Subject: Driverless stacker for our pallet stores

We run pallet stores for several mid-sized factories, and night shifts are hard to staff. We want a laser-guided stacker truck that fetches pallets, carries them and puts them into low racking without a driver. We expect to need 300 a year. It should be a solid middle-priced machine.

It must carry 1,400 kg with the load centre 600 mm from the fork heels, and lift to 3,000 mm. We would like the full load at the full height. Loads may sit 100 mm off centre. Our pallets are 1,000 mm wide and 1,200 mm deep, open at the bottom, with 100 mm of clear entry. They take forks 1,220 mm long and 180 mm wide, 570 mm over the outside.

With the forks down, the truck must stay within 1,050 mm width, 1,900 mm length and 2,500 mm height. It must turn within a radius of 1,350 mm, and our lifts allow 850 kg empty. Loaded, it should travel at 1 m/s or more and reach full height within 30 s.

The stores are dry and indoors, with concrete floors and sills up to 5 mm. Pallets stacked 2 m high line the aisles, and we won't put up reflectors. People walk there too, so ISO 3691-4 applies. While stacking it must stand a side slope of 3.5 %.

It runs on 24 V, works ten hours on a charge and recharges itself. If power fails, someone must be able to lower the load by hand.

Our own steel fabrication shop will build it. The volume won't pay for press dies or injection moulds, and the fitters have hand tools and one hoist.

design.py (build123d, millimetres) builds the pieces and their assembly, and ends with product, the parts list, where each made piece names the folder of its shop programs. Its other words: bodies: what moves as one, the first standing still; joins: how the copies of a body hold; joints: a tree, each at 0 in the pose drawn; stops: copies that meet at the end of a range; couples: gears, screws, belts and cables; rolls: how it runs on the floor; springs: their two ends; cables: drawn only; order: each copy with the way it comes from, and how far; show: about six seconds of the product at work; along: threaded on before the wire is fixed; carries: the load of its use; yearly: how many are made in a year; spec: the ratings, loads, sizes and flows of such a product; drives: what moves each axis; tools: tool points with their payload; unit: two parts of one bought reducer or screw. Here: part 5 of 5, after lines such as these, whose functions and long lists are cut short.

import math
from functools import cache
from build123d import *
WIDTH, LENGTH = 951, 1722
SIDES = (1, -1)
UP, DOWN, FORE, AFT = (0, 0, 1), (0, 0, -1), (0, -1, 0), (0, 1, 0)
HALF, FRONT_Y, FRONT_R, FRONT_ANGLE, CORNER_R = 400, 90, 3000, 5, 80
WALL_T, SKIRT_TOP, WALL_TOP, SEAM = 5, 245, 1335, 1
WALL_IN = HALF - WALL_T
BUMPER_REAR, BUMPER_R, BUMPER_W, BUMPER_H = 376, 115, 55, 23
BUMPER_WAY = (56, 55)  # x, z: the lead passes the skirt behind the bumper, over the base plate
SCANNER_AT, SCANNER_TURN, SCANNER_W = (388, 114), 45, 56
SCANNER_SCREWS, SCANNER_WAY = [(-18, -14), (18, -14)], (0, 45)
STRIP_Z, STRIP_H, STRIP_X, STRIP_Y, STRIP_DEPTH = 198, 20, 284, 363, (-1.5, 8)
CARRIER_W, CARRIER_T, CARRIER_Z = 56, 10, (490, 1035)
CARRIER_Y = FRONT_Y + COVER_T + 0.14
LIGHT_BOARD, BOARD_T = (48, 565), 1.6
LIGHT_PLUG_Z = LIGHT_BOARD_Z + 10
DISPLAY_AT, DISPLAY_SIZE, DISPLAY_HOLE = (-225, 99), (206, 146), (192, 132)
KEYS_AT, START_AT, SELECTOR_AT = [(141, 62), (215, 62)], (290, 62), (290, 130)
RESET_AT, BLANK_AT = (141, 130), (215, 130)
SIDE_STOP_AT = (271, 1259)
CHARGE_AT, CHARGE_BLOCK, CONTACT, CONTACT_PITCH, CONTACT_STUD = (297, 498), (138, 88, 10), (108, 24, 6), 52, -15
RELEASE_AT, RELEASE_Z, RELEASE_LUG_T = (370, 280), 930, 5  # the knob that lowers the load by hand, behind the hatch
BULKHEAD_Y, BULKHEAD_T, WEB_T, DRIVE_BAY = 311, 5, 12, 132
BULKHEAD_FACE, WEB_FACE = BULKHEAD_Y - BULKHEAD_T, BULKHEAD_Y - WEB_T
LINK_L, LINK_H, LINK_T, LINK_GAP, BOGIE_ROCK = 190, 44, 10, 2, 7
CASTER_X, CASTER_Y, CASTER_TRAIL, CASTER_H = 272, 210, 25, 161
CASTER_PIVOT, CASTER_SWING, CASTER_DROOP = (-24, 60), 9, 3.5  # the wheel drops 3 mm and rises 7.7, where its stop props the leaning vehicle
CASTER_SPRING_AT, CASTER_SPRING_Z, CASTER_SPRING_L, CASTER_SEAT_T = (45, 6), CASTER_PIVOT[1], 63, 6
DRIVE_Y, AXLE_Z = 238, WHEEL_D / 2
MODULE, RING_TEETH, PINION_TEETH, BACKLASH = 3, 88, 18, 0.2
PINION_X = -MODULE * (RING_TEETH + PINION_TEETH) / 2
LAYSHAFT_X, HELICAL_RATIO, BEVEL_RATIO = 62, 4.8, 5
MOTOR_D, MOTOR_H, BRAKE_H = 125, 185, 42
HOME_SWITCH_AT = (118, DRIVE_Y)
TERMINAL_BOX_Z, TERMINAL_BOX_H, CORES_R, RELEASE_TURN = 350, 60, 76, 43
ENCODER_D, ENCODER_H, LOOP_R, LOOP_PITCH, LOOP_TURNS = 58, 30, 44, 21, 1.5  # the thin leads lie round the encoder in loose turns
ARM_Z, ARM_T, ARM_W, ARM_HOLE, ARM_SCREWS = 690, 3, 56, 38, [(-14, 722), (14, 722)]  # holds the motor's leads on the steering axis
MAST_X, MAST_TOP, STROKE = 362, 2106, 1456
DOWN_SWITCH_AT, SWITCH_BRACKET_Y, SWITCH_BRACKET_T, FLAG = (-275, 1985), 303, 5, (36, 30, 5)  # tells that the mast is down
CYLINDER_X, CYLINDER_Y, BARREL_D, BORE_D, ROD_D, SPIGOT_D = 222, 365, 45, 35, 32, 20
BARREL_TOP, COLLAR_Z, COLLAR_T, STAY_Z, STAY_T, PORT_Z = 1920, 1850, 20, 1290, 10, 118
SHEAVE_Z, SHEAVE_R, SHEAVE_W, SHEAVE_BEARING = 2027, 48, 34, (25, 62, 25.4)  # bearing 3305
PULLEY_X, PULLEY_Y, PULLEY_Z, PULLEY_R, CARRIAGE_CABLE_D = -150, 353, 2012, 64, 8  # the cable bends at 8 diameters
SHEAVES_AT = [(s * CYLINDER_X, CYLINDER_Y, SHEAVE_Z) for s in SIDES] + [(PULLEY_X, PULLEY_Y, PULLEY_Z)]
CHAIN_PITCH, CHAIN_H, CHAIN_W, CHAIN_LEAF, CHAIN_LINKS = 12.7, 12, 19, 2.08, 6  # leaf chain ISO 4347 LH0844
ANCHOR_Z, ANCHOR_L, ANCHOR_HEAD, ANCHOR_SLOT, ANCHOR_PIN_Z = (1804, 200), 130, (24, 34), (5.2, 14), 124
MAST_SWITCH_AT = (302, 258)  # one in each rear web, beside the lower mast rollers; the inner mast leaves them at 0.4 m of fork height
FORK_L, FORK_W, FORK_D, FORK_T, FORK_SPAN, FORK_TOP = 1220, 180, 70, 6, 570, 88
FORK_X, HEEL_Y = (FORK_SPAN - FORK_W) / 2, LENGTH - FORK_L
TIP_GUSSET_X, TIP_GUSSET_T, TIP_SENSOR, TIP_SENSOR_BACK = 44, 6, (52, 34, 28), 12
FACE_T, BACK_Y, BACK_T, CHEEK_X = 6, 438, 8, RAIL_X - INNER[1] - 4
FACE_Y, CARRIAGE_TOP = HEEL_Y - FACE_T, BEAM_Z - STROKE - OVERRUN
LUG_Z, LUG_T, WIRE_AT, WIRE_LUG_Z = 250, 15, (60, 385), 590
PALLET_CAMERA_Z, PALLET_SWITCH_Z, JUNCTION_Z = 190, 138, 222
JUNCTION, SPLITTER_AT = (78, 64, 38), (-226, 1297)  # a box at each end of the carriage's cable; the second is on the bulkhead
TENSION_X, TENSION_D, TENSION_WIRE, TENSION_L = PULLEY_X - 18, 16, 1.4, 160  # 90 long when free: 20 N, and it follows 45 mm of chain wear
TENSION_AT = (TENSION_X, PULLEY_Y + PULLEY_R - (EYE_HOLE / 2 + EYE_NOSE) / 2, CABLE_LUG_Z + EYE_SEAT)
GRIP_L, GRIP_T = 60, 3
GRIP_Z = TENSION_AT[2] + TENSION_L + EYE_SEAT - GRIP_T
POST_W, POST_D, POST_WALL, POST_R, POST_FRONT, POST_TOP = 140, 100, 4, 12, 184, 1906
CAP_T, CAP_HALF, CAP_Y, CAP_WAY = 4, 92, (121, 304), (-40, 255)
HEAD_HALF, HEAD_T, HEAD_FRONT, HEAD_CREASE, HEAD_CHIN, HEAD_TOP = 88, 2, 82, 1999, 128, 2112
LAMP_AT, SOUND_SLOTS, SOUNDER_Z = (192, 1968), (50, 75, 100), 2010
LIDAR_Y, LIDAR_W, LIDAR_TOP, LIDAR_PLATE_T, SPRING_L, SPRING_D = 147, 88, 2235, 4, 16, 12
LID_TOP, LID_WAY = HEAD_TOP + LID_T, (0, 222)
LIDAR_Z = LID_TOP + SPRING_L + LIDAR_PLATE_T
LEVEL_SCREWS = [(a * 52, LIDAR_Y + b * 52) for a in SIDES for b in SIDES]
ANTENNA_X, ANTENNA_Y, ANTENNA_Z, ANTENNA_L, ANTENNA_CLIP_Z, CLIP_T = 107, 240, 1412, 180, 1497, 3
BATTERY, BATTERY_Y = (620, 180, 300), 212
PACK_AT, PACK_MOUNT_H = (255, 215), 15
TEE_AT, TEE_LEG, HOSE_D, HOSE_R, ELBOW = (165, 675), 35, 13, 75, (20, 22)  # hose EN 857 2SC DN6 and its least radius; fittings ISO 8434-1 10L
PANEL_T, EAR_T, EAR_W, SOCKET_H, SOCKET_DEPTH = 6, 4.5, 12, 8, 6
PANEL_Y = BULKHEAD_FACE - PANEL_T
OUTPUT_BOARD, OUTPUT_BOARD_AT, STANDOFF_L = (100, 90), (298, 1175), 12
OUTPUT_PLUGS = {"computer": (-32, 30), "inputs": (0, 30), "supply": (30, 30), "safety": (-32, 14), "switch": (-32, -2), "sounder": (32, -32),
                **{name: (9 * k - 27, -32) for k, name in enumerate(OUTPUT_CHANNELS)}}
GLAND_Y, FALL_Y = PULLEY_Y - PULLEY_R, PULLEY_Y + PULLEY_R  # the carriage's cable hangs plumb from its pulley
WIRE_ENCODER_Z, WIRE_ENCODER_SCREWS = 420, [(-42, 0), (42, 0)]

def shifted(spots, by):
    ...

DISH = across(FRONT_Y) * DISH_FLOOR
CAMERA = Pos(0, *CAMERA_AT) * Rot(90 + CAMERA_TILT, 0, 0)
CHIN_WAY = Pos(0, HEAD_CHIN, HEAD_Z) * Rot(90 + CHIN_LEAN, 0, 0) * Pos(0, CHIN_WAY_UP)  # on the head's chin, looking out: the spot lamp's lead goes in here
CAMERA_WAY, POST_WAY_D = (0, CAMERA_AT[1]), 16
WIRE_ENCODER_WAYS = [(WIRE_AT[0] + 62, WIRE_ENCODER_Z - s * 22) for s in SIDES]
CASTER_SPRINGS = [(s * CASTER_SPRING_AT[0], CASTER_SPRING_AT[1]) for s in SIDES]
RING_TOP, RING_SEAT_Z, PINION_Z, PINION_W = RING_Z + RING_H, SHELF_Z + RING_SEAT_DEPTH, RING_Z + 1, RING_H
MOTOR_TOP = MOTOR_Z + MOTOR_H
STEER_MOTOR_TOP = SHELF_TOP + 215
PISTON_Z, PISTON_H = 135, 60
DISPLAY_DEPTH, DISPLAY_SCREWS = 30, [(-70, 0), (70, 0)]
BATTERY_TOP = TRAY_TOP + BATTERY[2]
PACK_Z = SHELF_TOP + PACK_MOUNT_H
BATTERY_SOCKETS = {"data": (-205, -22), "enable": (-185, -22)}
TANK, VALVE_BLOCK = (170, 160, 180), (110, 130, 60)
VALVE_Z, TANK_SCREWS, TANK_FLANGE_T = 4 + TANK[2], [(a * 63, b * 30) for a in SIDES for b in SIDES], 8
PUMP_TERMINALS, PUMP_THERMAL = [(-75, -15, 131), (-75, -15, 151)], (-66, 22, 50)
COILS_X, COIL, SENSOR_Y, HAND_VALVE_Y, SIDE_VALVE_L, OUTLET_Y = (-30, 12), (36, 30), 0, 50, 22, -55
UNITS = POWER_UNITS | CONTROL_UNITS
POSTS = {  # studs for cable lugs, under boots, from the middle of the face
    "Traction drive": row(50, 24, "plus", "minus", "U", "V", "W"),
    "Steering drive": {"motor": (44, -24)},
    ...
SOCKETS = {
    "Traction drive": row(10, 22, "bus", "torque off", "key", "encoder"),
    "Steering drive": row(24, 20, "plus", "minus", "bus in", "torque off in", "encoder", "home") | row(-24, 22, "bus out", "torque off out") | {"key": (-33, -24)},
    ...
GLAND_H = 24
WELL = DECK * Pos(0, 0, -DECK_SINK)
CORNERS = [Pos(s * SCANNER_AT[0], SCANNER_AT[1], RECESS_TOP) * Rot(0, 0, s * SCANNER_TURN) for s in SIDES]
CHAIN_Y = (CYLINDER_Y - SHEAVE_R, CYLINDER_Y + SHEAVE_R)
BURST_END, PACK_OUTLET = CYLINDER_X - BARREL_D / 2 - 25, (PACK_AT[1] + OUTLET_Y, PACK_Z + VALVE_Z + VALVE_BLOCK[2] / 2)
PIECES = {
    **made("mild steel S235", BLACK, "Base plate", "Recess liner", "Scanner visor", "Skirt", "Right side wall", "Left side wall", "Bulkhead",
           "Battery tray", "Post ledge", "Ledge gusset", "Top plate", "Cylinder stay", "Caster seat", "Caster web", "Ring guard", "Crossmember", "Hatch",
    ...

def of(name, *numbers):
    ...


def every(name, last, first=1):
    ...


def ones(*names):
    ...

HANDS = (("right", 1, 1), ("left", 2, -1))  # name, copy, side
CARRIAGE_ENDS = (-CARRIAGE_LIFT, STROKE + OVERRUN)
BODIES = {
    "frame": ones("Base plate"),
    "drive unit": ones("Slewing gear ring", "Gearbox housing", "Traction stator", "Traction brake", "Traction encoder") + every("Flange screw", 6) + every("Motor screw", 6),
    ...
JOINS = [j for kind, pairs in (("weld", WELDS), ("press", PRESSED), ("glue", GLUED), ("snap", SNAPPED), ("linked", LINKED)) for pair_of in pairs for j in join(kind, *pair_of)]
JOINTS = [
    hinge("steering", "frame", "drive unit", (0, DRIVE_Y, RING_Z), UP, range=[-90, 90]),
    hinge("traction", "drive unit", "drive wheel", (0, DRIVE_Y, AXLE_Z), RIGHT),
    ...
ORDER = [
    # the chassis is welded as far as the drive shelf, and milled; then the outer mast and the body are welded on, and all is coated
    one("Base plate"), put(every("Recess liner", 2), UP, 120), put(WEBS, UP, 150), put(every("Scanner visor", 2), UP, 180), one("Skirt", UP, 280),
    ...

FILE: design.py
# ---------------------------------------------------------------- cables, hoses and chains


RED, SHEATH, ORANGE, SIGNAL, NETWORK = "#b82020 plastic", "black rubber", "#e07818 plastic", "#55585c plastic", "#2c8c50 plastic"


def bends(d, corners, body="frame", radius=0):
    """Points and directions along straight runs, rounded at each corner."""
    points = [Vector(c) for c in corners]
    runs = [b - a for a, b in zip(points, points[1:])]
    through = [(points[0], runs[0])]
    for k, (come, go) in enumerate(zip(runs, runs[1:])):
        room = min(come.length * (0.49 if k else 0.98), go.length * (0.49 if k < len(runs) - 2 else 0.98))
        reach = min((radius or 4 * d) * math.tan(math.radians(come.get_angle(go) / 2)), room)
        through += [(points[k + 1] - come.normalized() * reach, come), (points[k + 1] + go.normalized() * reach, go)]
    return [[body, [round(v, 2) for v in at], [round(v, 4) for v in way.normalized()]] for at, way in through + [(points[-1], runs[-1])]]


def cable(d, finish, *corners, body="frame", radius=0, first=(), then=()):
    return {"d": d, "finish": finish, "through": [*first, *bends(d, corners, body, radius), *then]}

def lead(d, finish, start, runs, end, **words):
    """A lead from the last of some corners, in straight runs: "y150" goes to y = 150, a bare "y" to the end's y, and "x40,z90" aslant."""
    corners = list(start) if isinstance(start, list) else [start]
    for run in runs.split():
        at = list(corners[-1])
        for move in run.split(","):
            k = "xyz".index(move[0])
            at[k] = int(move[1:]) if move[1:] else end[k]
        corners.append(tuple(at))
    return cable(d, finish, *corners, **words)


def port(unit, name):
    """The top of a unit's stud, or the floor of its socket."""
    (x, z, _, _, depth), posts = UNITS[unit], POSTS.get(unit, {})
    dx, dz = (posts | SOCKETS[unit])[name]
    return x + dx, PANEL_Y - depth + (0 if name in posts else SOCKET_DEPTH), z + dz


def ports(unit):
    return lambda name: port(unit, name)


traction, steering_drive, pump, contactor, fuse, fuse_box, converter, computer, switch, wireless, safety = map(ports, UNITS)


def output(name):
    x, z = shifted([OUTPUT_PLUGS[name]], OUTPUT_BOARD_AT)[0]
    return x, BULKHEAD_FACE - STANDOFF_L - BOARD_T, z


def battery(name):
    x, y = BATTERY_SOCKETS[name]
    return x, BATTERY_Y + y, BATTERY_TOP + SOCKET_H - SOCKET_DEPTH


def spot_of(place, x, y, z):
    return tuple((place * Pos(x, y, z)).position)


def tail(at):
    """Out of the back of an operator on the deck."""
    return [spot_of(WELL, *at, z) for z in (-42, -52)]


def scanner_tail(corner):
    """Out of a scanner, and up through its visor."""
    start, foot = (spot_of(corner, 0, y, -50) for y in (SCANNER_W / 2, SCANNER_WAY[1]))
    return [start, foot]


def twisting(d, finish, start, eye, runs, end):
    """A motor core that rises free from the drive unit to its place in the cable arm's eye."""
    x, y, z = start[0], DRIVE_Y + start[1], start[2]
    free = [["drive unit", [x, y, height], list(UP)] for height in (z, BRAKE_TOP + 20)]
    return lead(d, finish, (eye[0], DRIVE_Y + eye[1], ARM_Z - 10), runs, end, first=free)


def looped(d, finish, layer, eye, runs, end):
    """A thin lead from the brake (layer 0) or the encoder. Its loose turns wind and unwind as the wheel steers, so that 500 mm of it bend
    between R38 and R53 and nothing twists; they are drawn turning with the drive unit"""
    def point(angle, r=LOOP_R, drop=0, outward=0, rise=LOOP_PITCH / math.tau / LOOP_R):
        turn = Pos(0, DRIVE_Y, BRAKE_TOP + LOOP_PITCH * ((layer + 1) / 3 + angle / 360) - drop) * Rot(0, 0, -angle)
        return ["drive unit", [round(v, 2) for v in spot_of(turn, r, 0, 0)], [round(v, 4) for v in Vector(outward, -1, rise).rotate(Axis.Z, -angle).normalized()]]

    start = point(-60, ENCODER_D / 2, outward=1) if layer else point(-60, drop=LOOP_PITCH / 6, rise=0.4)
    last = round(360 * LOOP_TURNS) + 45 * (3 - layer)
    turns = [start, *map(point, range(0, last, 45)), point(last, LOOP_R - 3, drop=-12, outward=-0.3, rise=0.9)]
    return lead(d, finish, (eye[0], DRIVE_Y + eye[1], ARM_Z - 10), runs, end, first=turns)


def over(centre, r):
    """Half a turn over a sheave or the pulley."""
    x, y, z = centre
    return [["inner mast", [x, y - r * math.cos(a), z + r * math.sin(a)], [0, math.sin(a), math.cos(a)]] for a in map(math.radians, (0, 45, 90, 135, 180))]


CHAIN_TOP, BRAKE_TOP = ANCHOR_PIN_Z + CHAIN_LINKS * CHAIN_PITCH, MOTOR_TOP + BRAKE_H
PLUG_X, PLUG_Z = -272, BATTERY_TOP + 11
STUD_X, STUD_Y = 6 - WALL_IN, CHARGE_AT[0] + CONTACT_STUD - 3
VALVES, PUMP_MOTOR = Pos(*PACK_AT, PACK_OUTLET[1]), Pos(*PACK_AT, PACK_Z + VALVE_Z + VALVE_BLOCK[2])
COIL_TOPS = [spot_of(VALVES, x, -VALVE_BLOCK[1] / 2 - 14, COIL[0] / 2) for x in COILS_X]
SENSOR_END, HAND_VALVE_END = (spot_of(VALVES, VALVE_BLOCK[0] / 2 + SIDE_VALVE_L, y, 0) for y in (SENSOR_Y, HAND_VALVE_Y))
TEE_Y, HOSE_X, HOSE_FOOT = BULKHEAD_Y + 22, BURST_END + 10 - ELBOW[0], PORT_Z + ELBOW[1]
BOX_X, BOX_Y, SPLITTER_Y = PULLEY_X + JUNCTION[0] / 2, BACK_Y - 21, BULKHEAD_FACE - JUNCTION[2]
RIGHT_MAST_TAIL, LEFT_MAST_TAIL = ((s * MAST_SWITCH_AT[0], BULKHEAD_Y - 42, MAST_SWITCH_AT[1]) for s in SIDES)
HEIGHT_TAILS = [[(WIRE_AT[0] + 35, BULKHEAD_Y + 20, z), (x, BULKHEAD_Y + 20, z)] for x, z in WIRE_ENCODER_WAYS]

CHAINS = [cable(CHAIN_H, "steel", (at[0], CHAIN_Y[0], ANCHOR_Z[0] + CHAIN_TOP), (at[0], CHAIN_Y[0], ANCHOR_Z[0] + CHAIN_TOP + 5),
                then=[*over(at, SHEAVE_R), ["carriage", [at[0], CHAIN_Y[1], ANCHOR_Z[1] + CHAIN_TOP], list(DOWN)]]) for at in SHEAVES_AT[:2]]
HOSES = [  # each runs straight for 40 mm from a fitting
    cable(HOSE_D, SHEATH, (TEE_AT[0], PACK_OUTLET[0], PACK_OUTLET[1] + ELBOW[1] - 1), (TEE_AT[0], PACK_OUTLET[0], TEE_AT[1]), (TEE_AT[0], BULKHEAD_Y - TEE_LEG, TEE_AT[1]), radius=HOSE_R),
    cable(HOSE_D, SHEATH, (TEE_AT[0], TEE_Y, TEE_AT[1] - 24), (TEE_AT[0], TEE_Y, 500), (HOSE_X, CYLINDER_Y, 300), (HOSE_X, CYLINDER_Y, HOSE_FOOT), radius=HOSE_R),
    cable(HOSE_D, SHEATH, (TEE_AT[0], TEE_Y, TEE_AT[1] + 24), (TEE_AT[0], TEE_Y, 820), (-HOSE_X, TEE_Y, 820), (-HOSE_X, TEE_Y, 500), (-HOSE_X, CYLINDER_Y, 300),
          (-HOSE_X, CYLINDER_Y, HOSE_FOOT), radius=HOSE_R),
    cable(5, SHEATH, HAND_VALVE_END, (RELEASE_AT[0], *HAND_VALVE_END[1:]), (*RELEASE_AT, 700), (*RELEASE_AT, RELEASE_Z - 14), radius=40),  # the pull cable of the hand valve
]
POWER = [
    lead(14, RED, (PLUG_X, 229, PLUG_Z), "x z y", fuse("in")),
    lead(14, SHEATH, (PLUG_X, 214, PLUG_Z), "x-366 z x y", fuse_box("minus")),
    *[cable(10, colour, (STUD_X, STUD_Y, CHARGE_AT[1] + dz), (STUD_X, y, CHARGE_AT[1] + dz), (STUD_X, y, 620), (-371, y + 7, 730), (-371, y + 7, PLUG_Z), (PLUG_X, y + 7, PLUG_Z))
      for colour, y, dz in ((RED, 247, CONTACT_PITCH / 2), (SHEATH, 236, -CONTACT_PITCH / 2))],
    lead(14, RED, fuse("out"), "y196 x y", contactor("in")),
    cable(14, RED, contactor("out"), *[(x, 196, z) for x, _, z in (contactor("out"), fuse_box("plus"))], fuse_box("plus")),
    *[lead(10, ORANGE, spot_of(PUMP_MOTOR, *at), "x y", pump(name)) for at, name in zip(PUMP_TERMINALS, ("motor minus", "motor plus"))],
    twisting(9, ORANGE, (-14, -CORES_R, TERMINAL_BOX_Z + TERMINAL_BOX_H), (-10, -5), "z740 x y177 z y", traction("U")),
    twisting(9, ORANGE, (0, -CORES_R, TERMINAL_BOX_Z + TERMINAL_BOX_H), (0, -10), "z744 y171 x z y", traction("V")),
    twisting(9, ORANGE, (14, -CORES_R, TERMINAL_BOX_Z + TERMINAL_BOX_H), (10, -5), "z736 y177 z672 x-186 z x y", traction("W")),
    lead(10, RED, fuse_box("pump plus"), "y216 x y", pump("plus")),
    lead(10, SHEATH, fuse_box("pump minus"), "y201 x y", pump("minus")),
    lead(10, RED, fuse_box("traction plus"), "y201 x z y", traction("plus")),
    lead(10, SHEATH, fuse_box("traction minus"), "y189 x z y", traction("minus")),
    lead(12, ORANGE, (PINION_X, DRIVE_Y - 43, 468), "y156 x z y", steering_drive("motor")),
    lead(6, RED, fuse_box("steering plus"), "y234 x z y", steering_drive("plus")),
    lead(6, SHEATH, fuse_box("steering minus"), "y243 x z648 y198 z y", steering_drive("minus")),
    lead(4, RED, fuse("branch"), "y255 z x y", converter("plus")),
    lead(4, SHEATH, fuse_box("converter minus"), "y249 x-147 z656 x z y", converter("minus")),
    lead(3, RED, fuse("traction key"), "y204 z x y", traction("key")),
    lead(3, RED, fuse("steering key"), "y246 z582 x-354 z x y", steering_drive("key")),
    lead(3, RED, fuse("pump key"), "y222 x-276 z744 x z y", pump("key")),
    lead(6, RED, converter("out"), "y210 z716 x-294 y266 x-350 z1052 y225 z1092 y273 x352 z1140 x,y264,z1165 z y", output("supply")),
    lead(5, RED, output("computer"), "y264 z1092 x y210 z y", computer("supply")),
    lead(5, RED, output("safety"), "y270 x234 y210 z1232 x z y", safety("supply")),
    lead(4, RED, output("switch"), "y270 z x174 y210 x y", switch("supply")),
]
SIGNALS = [
    # drives
    looped(5, NETWORK, 2, (-10, 5), "z729 x y180 z y", traction("encoder")),
    looped(5, NETWORK, 1, (-2, 10), "z744 x360 y216 z1098 y183 x z y", safety("traction encoder")),
    lead(5, NETWORK, (PINION_X - 10, DRIVE_Y - 8, STEER_MOTOR_TOP), "z x y", steering_drive("encoder")),
    lead(5, NETWORK, (PINION_X + 10, DRIVE_Y - 8, STEER_MOTOR_TOP), "z579 y261 x-363 y230 z1104 x-210 y198 x z y", safety("steering encoder")),
    lead(4, SIGNAL, (*HOME_SWITCH_AT, RING_TOP + 47), "z651 y204 z678 x y237 z y", steering_drive("home")),
    lead(4, NETWORK, HEIGHT_TAILS[0], "y231 x147 z x y", pump("height")),
    lead(4, NETWORK, HEIGHT_TAILS[1], "y276 z468 y303 x366 y222 z1113 y195 x z y", safety("height")),
    lead(4, SIGNAL, COIL_TOPS[0], "z x174 y237 x y", pump("valve")),
    lead(3, SIGNAL, spot_of(PUMP_MOTOR, *PUMP_THERMAL), "x z y", pump("thermal")),
    lead(5, NETWORK, computer("bus"), "y210 x-358 y266 z x-390 y195 x y", pump("bus in")),
    lead(5, NETWORK, pump("bus out"), "y195 x-90 z x y", steering_drive("bus in")),
    lead(5, NETWORK, steering_drive("bus out"), "y210 x-360 z x y", traction("bus")),
    lead(5, NETWORK, battery("data"), "z x y", computer("battery")),
    # safe outputs
    looped(4, SHEATH, 0, (8, 7), "z717 y270 z744 x354 z771 y225 z1101 y258 x y216 z y", safety("brake")),
    lead(5, SIGNAL, contactor("coil"), "y228 x-162 y261 z744 x372 z712 y222 z1044 y261 x324 z1084 x y207 z y", safety("contactor")),
    lead(4, SIGNAL, COIL_TOPS[1], "z724 x321 y210 x351 z1040 x324 y237 z y207 x y", safety("holding valve")),
    lead(4, SIGNAL, pump("torque off in"), "y210 z696 y183 z744 x354 z716 y216 z y189 x y", safety("torque off")),
    lead(4, SIGNAL, pump("torque off out"), "y201 x-33 y228 x z y", steering_drive("torque off in")),
    lead(4, SIGNAL, steering_drive("torque off out"), "y234 z516 x-255 z472 x z y", traction("torque off")),
    # safety inputs
    lead(4, SIGNAL, scanner_tail(CORNERS[0]), "z180 x327 y232 x352 z330 x369,y210,z410 z1056 x342 z x y", safety("right scanner")),
    lead(4, SIGNAL, scanner_tail(CORNERS[1]), "z184 x-330 y x-355 z355 x-384,y210,z410 z648 x-327 y240 z732 y294 x-365 y267 z1092 y294 x z1120 y213 z y", safety("left scanner")),
    lead(4, SIGNAL, (BUMPER_WAY[0], BUMPER_W, BUMPER_WAY[1]), "y112 z160 x200,y135 x352 y238 z340 x366,y216,z430 z1104 y186 x y213 z y", safety("bumper")),
    lead(4, SIGNAL, (HALF - 40, *SIDE_STOP_AT), "x y210 z y", safety("right stop")),
    lead(4, SIGNAL, (40 - HALF, *SIDE_STOP_AT), "x-345 y300 x y207 z y", safety("left stop")),
    lead(3, SIGNAL, RIGHT_MAST_TAIL, "y242 x357 z340 x360,y228,z430 z600 x366,z660 z1250 x,y216 z y", safety("right mast")),
    lead(3, SIGNAL, LEFT_MAST_TAIL, "y234 x-351 z576 x-372 z1050 y204 x-339 z1092 x174 z x y", safety("left mast")),
    lead(4, SIGNAL, SENSOR_END, "x360 z610 y210,z650 z1048 x333 z1152 x z y", safety("pressure")),
    lead(5, NETWORK, computer("safety"), "y204 z1116 x z y", safety("computer")),
    # lamps
    lead(5, SIGNAL, safety("lamps"), "y204 z1236 x z y", output("inputs")),
    lead(3, SIGNAL, (390, 230, STRIP_Z + STRIP_H / 2), "x359 y235,z260 z330 x372,y216,z410 z1052 y267 x z y", output("right tape")),
    lead(3, SIGNAL, (-390, 230, STRIP_Z + STRIP_H / 2), "x-378 y258 x-355 y238,z260 z358 x-390,y217,z405 y210,z470 z652 x-333 y240 z728 y288 x-372 y267 z1056 y300 x-348 z1092 x y279 z y", output("left tape")),
    # down the post
    lead(5, SIGNAL, [(-14, 218, SOUNDER_Z - 24), (-14, 218, 1300)], "z1101 x z y", output("sounder")),
    lead(3, SIGNAL, [(HEAD_HALF - 42, *LAMP_AT), (26, *LAMP_AT), (26, 208, 1925), (26, 208, 1300)], "z1170 y228 x z y", output("right lamp")),
    lead(3, SIGNAL, [(42 - HEAD_HALF, *LAMP_AT), (-26, *LAMP_AT), (-26, 198, 1925), (-26, 198, 1300)], "z1218 x21 y222 z1164 x z y", output("left lamp")),
    lead(4, SIGNAL, [spot_of(CHIN_WAY, 0, 0, 22), spot_of(CHIN_WAY, 0, 0, -40), (15, 208, 1944), (15, 208, 1890), (14, 226, 1780)], "z1100 x102 y276 x z y", output("spot")),
    lead(6, NETWORK, [(0, LIDAR_Y + LIDAR_W / 2 + 8, LIDAR_Z + 22), (*LID_WAY, LIDAR_Z + 22), (*LID_WAY, 2085), (0, 190, 2050), (0, 190, 1975), (4, 210, 1925), (4, 210, 1895),
                      (-40, 212, 1780)], "z1240 x,z1170 z y", switch("lidar")),
    lead(6, NETWORK, [spot_of(CAMERA, 0, -22, -28), (0, 206, CAMERA_WAY[1]), (-28, 208, 1560)], "z x y", switch("camera")),
    lead(3, SHEATH, [(POST_W / 2 - 10, ANTENNA_Y, ANTENNA_Z), (42, ANTENNA_Y, ANTENNA_Z)], "z x y", wireless("right")),
    lead(3, SHEATH, [(10 - POST_W / 2, ANTENNA_Y, ANTENNA_Z), (-42, ANTENNA_Y, ANTENNA_Z)], "z1188 x z y", wireless("left")),
    lead(3, SIGNAL, [(DOWN_SWITCH_AT[0], y, z) for y, z in ((SWITCH_BRACKET_Y - 38.5, DOWN_SWITCH_AT[1]), (CAP_WAY[1], DOWN_SWITCH_AT[1]), (CAP_WAY[1], 2040))] + [(*CAP_WAY, 2040)],
         "z1176 y201 x z y", safety("mast down")),
    # network
    lead(6, NETWORK, computer("switch"), "y210 z x y", switch("computer")),
    lead(5, NETWORK, (SPLITTER_AT[0] + 20, SPLITTER_Y, SPLITTER_AT[1]), "y231 x-135 z1167 x z y", switch("pallet camera")),
    lead(5, SIGNAL, (SPLITTER_AT[0] - 10, SPLITTER_Y, SPLITTER_AT[1]), "y249 z1257 y210 z y", computer("carriage")),
    lead(5, NETWORK, switch("wireless"), "y231 x y", wireless("switch")),
    # the hood's leads stay on the hood; the deck's hang in loops, which let it come 200 mm forward before they are unplugged
    lead(4, SIGNAL, [(0, CARRIER_Y + CARRIER_T + BOARD_T, LIGHT_PLUG_Z), (0, 118, LIGHT_PLUG_Z)], "z510 y109,z560 z990 y118,z1040 z1090 x210 y252 x z y", output("light board")),
    lead(4, SIGNAL, [spot_of(DISH, 0, 0, -40), spot_of(DISH, 0, 0, -66)], "x186 z y213 x y", safety("front stop")),
    lead(3, SIGNAL, tail(KEYS_AT[0]), "z1096 y258 x y z", battery("enable")),
    lead(3, SIGNAL, tail(KEYS_AT[1]), "z1164 y140 z1108 x180 z1192 y213 x z y", safety("key")),
    lead(3, SIGNAL, tail(START_AT), "z1164 y148 z1108 x240 y216 z x y", safety("start")),
    lead(3, SIGNAL, tail(SELECTOR_AT), "z1108 y132 x213 y195 z1240 y216 x z y", safety("selector")),
    lead(3, SIGNAL, tail(RESET_AT), "z1252 y195 z1108 x108 y140 x174 z y213 x y", safety("reset")),
    lead(6, NETWORK, [spot_of(WELL, DISPLAY_AT[0], DISPLAY_AT[1] - 45, z) for z in (-DISPLAY_DEPTH, -44)], "z1196 y219 z1108 y160 x z y", computer("display")),
]
CARRIAGE_CABLES = [
    # a hybrid cable: two shielded Ethernet pairs, and five cores for the sensors
    cable(CARRIAGE_CABLE_D, SHEATH, *[(x, GLAND_Y, SPLITTER_AT[1] - 12) for x in (SPLITTER_AT[0] + JUNCTION[0] / 2, PULLEY_X)], (PULLEY_X, GLAND_Y, WALL_TOP + GLAND_H),
          then=over(SHEAVES_AT[2], PULLEY_R) + bends(CARRIAGE_CABLE_D, [(PULLEY_X, FALL_Y, GRIP_Z + GRIP_L), (PULLEY_X, FALL_Y, 374), (-20, FALL_Y, 374), (-20, FALL_Y, JUNCTION_Z + 22),
                                                                       (BOX_X, FALL_Y, JUNCTION_Z + 22)], "carriage", PULLEY_R)),
    *[cable(4, SIGNAL, (s * FORK_X, LENGTH - TIP_SENSOR_BACK - TIP_SENSOR[1], 68), (s * FORK_X, 1650, 68), (s * 118, 1650, 68), (s * 118, 470, 68), (s * 118, 470, z), (x, 470, z),
            (x, BOX_Y, z), (BOX_X, BOX_Y, z), body="carriage") for s, x, z in ((1, -64, JUNCTION_Z - 10), (-1, -72, JUNCTION_Z - 1))],
    lead(5, NETWORK, (0, FACE_Y - 28, PALLET_CAMERA_Z), "y x-40 x-80,z x", (BOX_X, BOX_Y, JUNCTION_Z - 22), body="carriage"),
    lead(3, SIGNAL, (4, HEEL_Y - 42, PALLET_SWITCH_Z), "x30 z y x", (BOX_X, BOX_Y, JUNCTION_Z + 9), body="carriage"),
    {"d": 1, "finish": "steel", "through": [["frame", [*WIRE_AT, WIRE_ENCODER_Z + 35], list(UP)], ["carriage", [*WIRE_AT, WIRE_LUG_Z + FACE_T], list(UP)]]},  # the draw wire
]
CABLES = CHAINS + HOSES + POWER + SIGNALS + CARRIAGE_CABLES

product = {
    "name": "Laser-guided stacker AGV 1400 kg",
    "yearly": 300,
    "pieces": PIECES,
    "bodies": BODIES,
    "joins": JOINS,
    "joints": JOINTS,
    "stops": [
        *[{"joint": "lift", "at": at, "between": ones("Cylinder rod", "Cylinder barrel")} for at in (0, STROKE)],
        # The cylinders end the travel; the carriage meets these two only if its chains are set too long or too short
        {"joint": "carriage", "at": CARRIAGE_ENDS[0], "between": ones("Roller plate", "Lower tie")},
        {"joint": "carriage", "at": CARRIAGE_ENDS[1], "between": ones("Roller plate", "Top beam")},
        *[{"joint": f"{hand} caster swing", "at": at, "between": of("Caster arm", k) + of("Caster fork", k)} for hand, k, _ in HANDS for at in (-CASTER_DROOP, CASTER_SWING)],
        *[{"joint": f"{hand} bogie", "at": s * BOGIE_ROCK, "between": of("Bogie link", 2 * k) + of("Leg", k)} for hand, k, _ in HANDS for s in SIDES],
    ],
    "couples": [
        {"follows": "carriage", "drive": "lift", "ratio": 1, "cable": True},  # by two leaf chains
        {"follows": "pinion", "drive": "steering", "ratio": -RING_TEETH / PINION_TEETH, "between": ones("Steering pinion", "Slewing gear ring")},
        {"follows": "layshaft", "drive": "traction", "ratio": BEVEL_RATIO, "between": ones("Gearbox layshaft", "Gearbox output"), "unit": True},
        {"follows": "input shaft", "drive": "layshaft", "ratio": -HELICAL_RATIO, "between": ones("Gearbox input", "Gearbox layshaft"), "unit": True},
        {"follows": "rotor", "drive": "input shaft", "ratio": 1, "between": ones("Traction rotor", "Gearbox input")},  # a square stub in its socket, not gears
    ],
    "springs": [
        {"copy": "Tension spring-1", "from": ["carriage", list(TENSION_AT)], "to": ["carriage", [*TENSION_AT[:2], TENSION_AT[2] + TENSION_L]]},
        *[{"copy": f"Levelling spring-{k}", "from": ["frame", [x, y, LID_TOP]], "to": ["frame", [x, y, LID_TOP + SPRING_L]]} for k, (x, y) in enumerate(LEVEL_SCREWS, 1)],
        *[{"copy": f"Caster spring-{2 * k + n}", "from": [f"{hand} caster arm", [x, y, CASTER_SPRING_Z]], "to": [f"{hand} caster", [x, y, CASTER_SPRING_Z + CASTER_SPRING_L]]}
          for hand, k, s in HANDS for n, (x, y) in enumerate(shifted(CASTER_SPRINGS, (s * CASTER_X, CASTER_Y)), -1)],
    ],
    "drives": [
        {"joint": "steering", "by": ones("Steering motor", "Steering shaft"), "rated": 145, "peak": 300, "speed": 90},
        # The empty vehicle lifts its load rollers at 0.26 g with the forks down, 0.24 g with them at 0.4 m, and 0.13 g at 3 m.
        # The drive's ramps and the brake's first stage (3.5 N m x 24) give 0.10 g, and both stages 0.23 g, or 0.08 g laden.
        # Full speed is allowed to 0.4 m of fork height and 0.3 m/s above, from which the first stage stops the empty vehicle in 0.3 s, before the second sets.
        {"joint": "traction", "by": ones("Traction stator", "Traction rotor"), "rated": 105, "peak": 220, "speed": 750, "brake": True},
        # Both cylinders together. Laden, 33 kN at 58 mm/s (115 at the forks) ask 2.3 kW of the 3 kW motor; empty they run at 85. Peak at the relief valve.
        # The brake is the check valve and the holding valve
        {"joint": "lift", "by": ones("Cylinder barrel", "Cylinder rod"), "rated": 33000, "peak": 36500, "speed": 58, "brake": True},
    ],
    # Rated 1400 kg up to 2.45 m and 1000 kg above: the safety controller stops the lift there by the draw-wire encoder and the pressure sensor
    "tools": [{"on": "Fork-1", "at": [0, HEEL_Y + 600, FORK_TOP], "payload_kg": 1400}],
    "carries": [{"on": every("Fork", 2), "newtons": 13730}],
    "rolls": {"along": list(FORE), "wheels": [["traction", "Drive tyre-1"], *[[f"{hand} caster wheel", f"Caster wheel-{k}"] for hand, k, _ in HANDS],
                                              *[[f"load roller {k}", f"Load roller-{k}"] for k in range(1, 5)]]},
    # Supply rails
    #   B+  battery, 24 V: its isolator behind the hatch, its relay (held in by the left key switch), 250 A fuse, 250 A contactor, fuse box; 50 mm2, 14 mm.
    #       Rated loads add to 235 A; the controller never lifts while it accelerates.
    #         160 A fuse, 25 mm2: pump controller, 120 A laden
    #         100 A fuse, 25 mm2: traction drive, 80 A, 160 A for 10 s
    #         40 A fuse, 6 mm2: steering drive, 25 A, 60 A for 2 s
    #         15 A fuse beside the main one, ahead of the contactor, 2.5 mm2: converter, 9 A
    #         three 5 A fuses, also ahead of the contactor, 1 mm2: key inputs of the pump controller and both drives, which keep their logic alive and
    #         pre-charge their DC links; the contactor closes only once all three report 90 % of the battery's voltage
    #   24V converter, 12.5 A, buffered for 0.6 s: output board with its 10 A fuse, and from its plugs the computer (45 W), the safety controller with scanners,
    #       brake and coils (85 W), the Ethernet switch with its PoE loads (31 W) and, behind a 2 A fuse of their own, the lamps and the sounder (19 W).
    #       With the key off, nothing is live outside the battery.
    #   the two contacts reach the battery's charging port (100 A, 25 mm2), which the computer has it close over CAN once the vehicle has docked
    # Load or input, its driver, its cable
    #   traction motor: traction drive, three 16 mm2 cores, which twist on the steering axis under the cable arm; its encoder: traction drive, by a looped lead
    #   steering motor (4 x 4 mm2), its encoder and the home switch: steering drive
    #   pump motor (25 mm2) and its thermal switch, draw-wire encoder, lowering valve (regulated current, ramped): pump controller
    #   the second outputs of all three encoders: safety controller, which holds speed and load to what the fork height allows and picks the scanners' fields;
    #       it checks the two mast switches in the rear webs against each other and against the draw wire on every lift
    #   CAN: from the computer through the pump controller and the steering drive to the traction drive; a second one to the battery
    #   safe outputs, two-pole and monitored: each of the brake's two coils, by a looped lead of four cores; contactor, whose mirror contact is read back;
    #       holding valve; torque off of the pump controller, which is safe stop 1 in both drives
    #   a stop shuts the holding valve and stops the pump at once. The traction drive ramps down at 1 m/s2, watched by the safety controller; at standstill the
    #       torque goes off, the brake sets, and the contactor opens, through which the lowering valve is fed. If the ramp or the supply fails, the contactor
    #       opens and the brake's first stage sets at once, and the second 0.5 s later
    #   three stop buttons, bumper edge, two scanners, right key switch, start, reset, selector, three mast switches, pressure sensor: safety controller
    #   light board, LED tapes, each side lamp, spot: a channel each of the output board, set by the safety controller's standard outputs
    #   sounder: 24 V and three select lines, from the same outputs through the output board
    #   lidar, obstacle camera, pallet camera, wireless client: Ethernet switch, with PoE; display, fork tip sensors, pallet switch: computer
    #   on the carriage, a junction box joins the pallet camera's Ethernet and the three sensors into one hybrid cable, which runs by a slack bight,
    #       the sprung grip and the cable pulley to a second box on the bulkhead, where they part again
    "cables": CABLES,
    "order": ORDER,
    "show": [
        {"light": True, "seconds": 0.3},
        {"move": {"roll": -600}, "seconds": 1.2},
        {"move": {"lift": 60}, "seconds": 0.5},
        {"move": {"roll": 0}, "seconds": 1.2},
        {"move": {"steering": 90}, "seconds": 0.7},
        {"move": {"steering": 0}, "seconds": 0.7},
        {"move": {"lift": STROKE}, "seconds": 2},
        {"move": {"lift": 0}, "seconds": 1.5},
    ],
    "spec": {
        "size": [WIDTH, LENGTH, LIDAR_TOP],
        "grams": 740000,
        "volts": 24,
        "run_hours": 10,
        "loads": [{"in": "Cylinder barrel-1", "bar": 190}, {"joint": "steering", "newton_metres": 300}, {"joint": "traction", "newton_metres": 260}],
        "flows": [
            {"of": "oil", "bar": 190, "bore": 6, "in": [TEE_AT[0], BULKHEAD_Y - TEE_LEG + 2, TEE_AT[1]], "out": [TEE_AT[0], TEE_Y, TEE_AT[1] - 22]},
            *[{"of": "oil", "bar": 190, "bore": 5, "in": [s * (BURST_END + 2), CYLINDER_Y, PORT_Z], "out": [s * CYLINDER_X, CYLINDER_Y, PISTON_Z - 5]} for s in SIDES],
        ],
    },
}
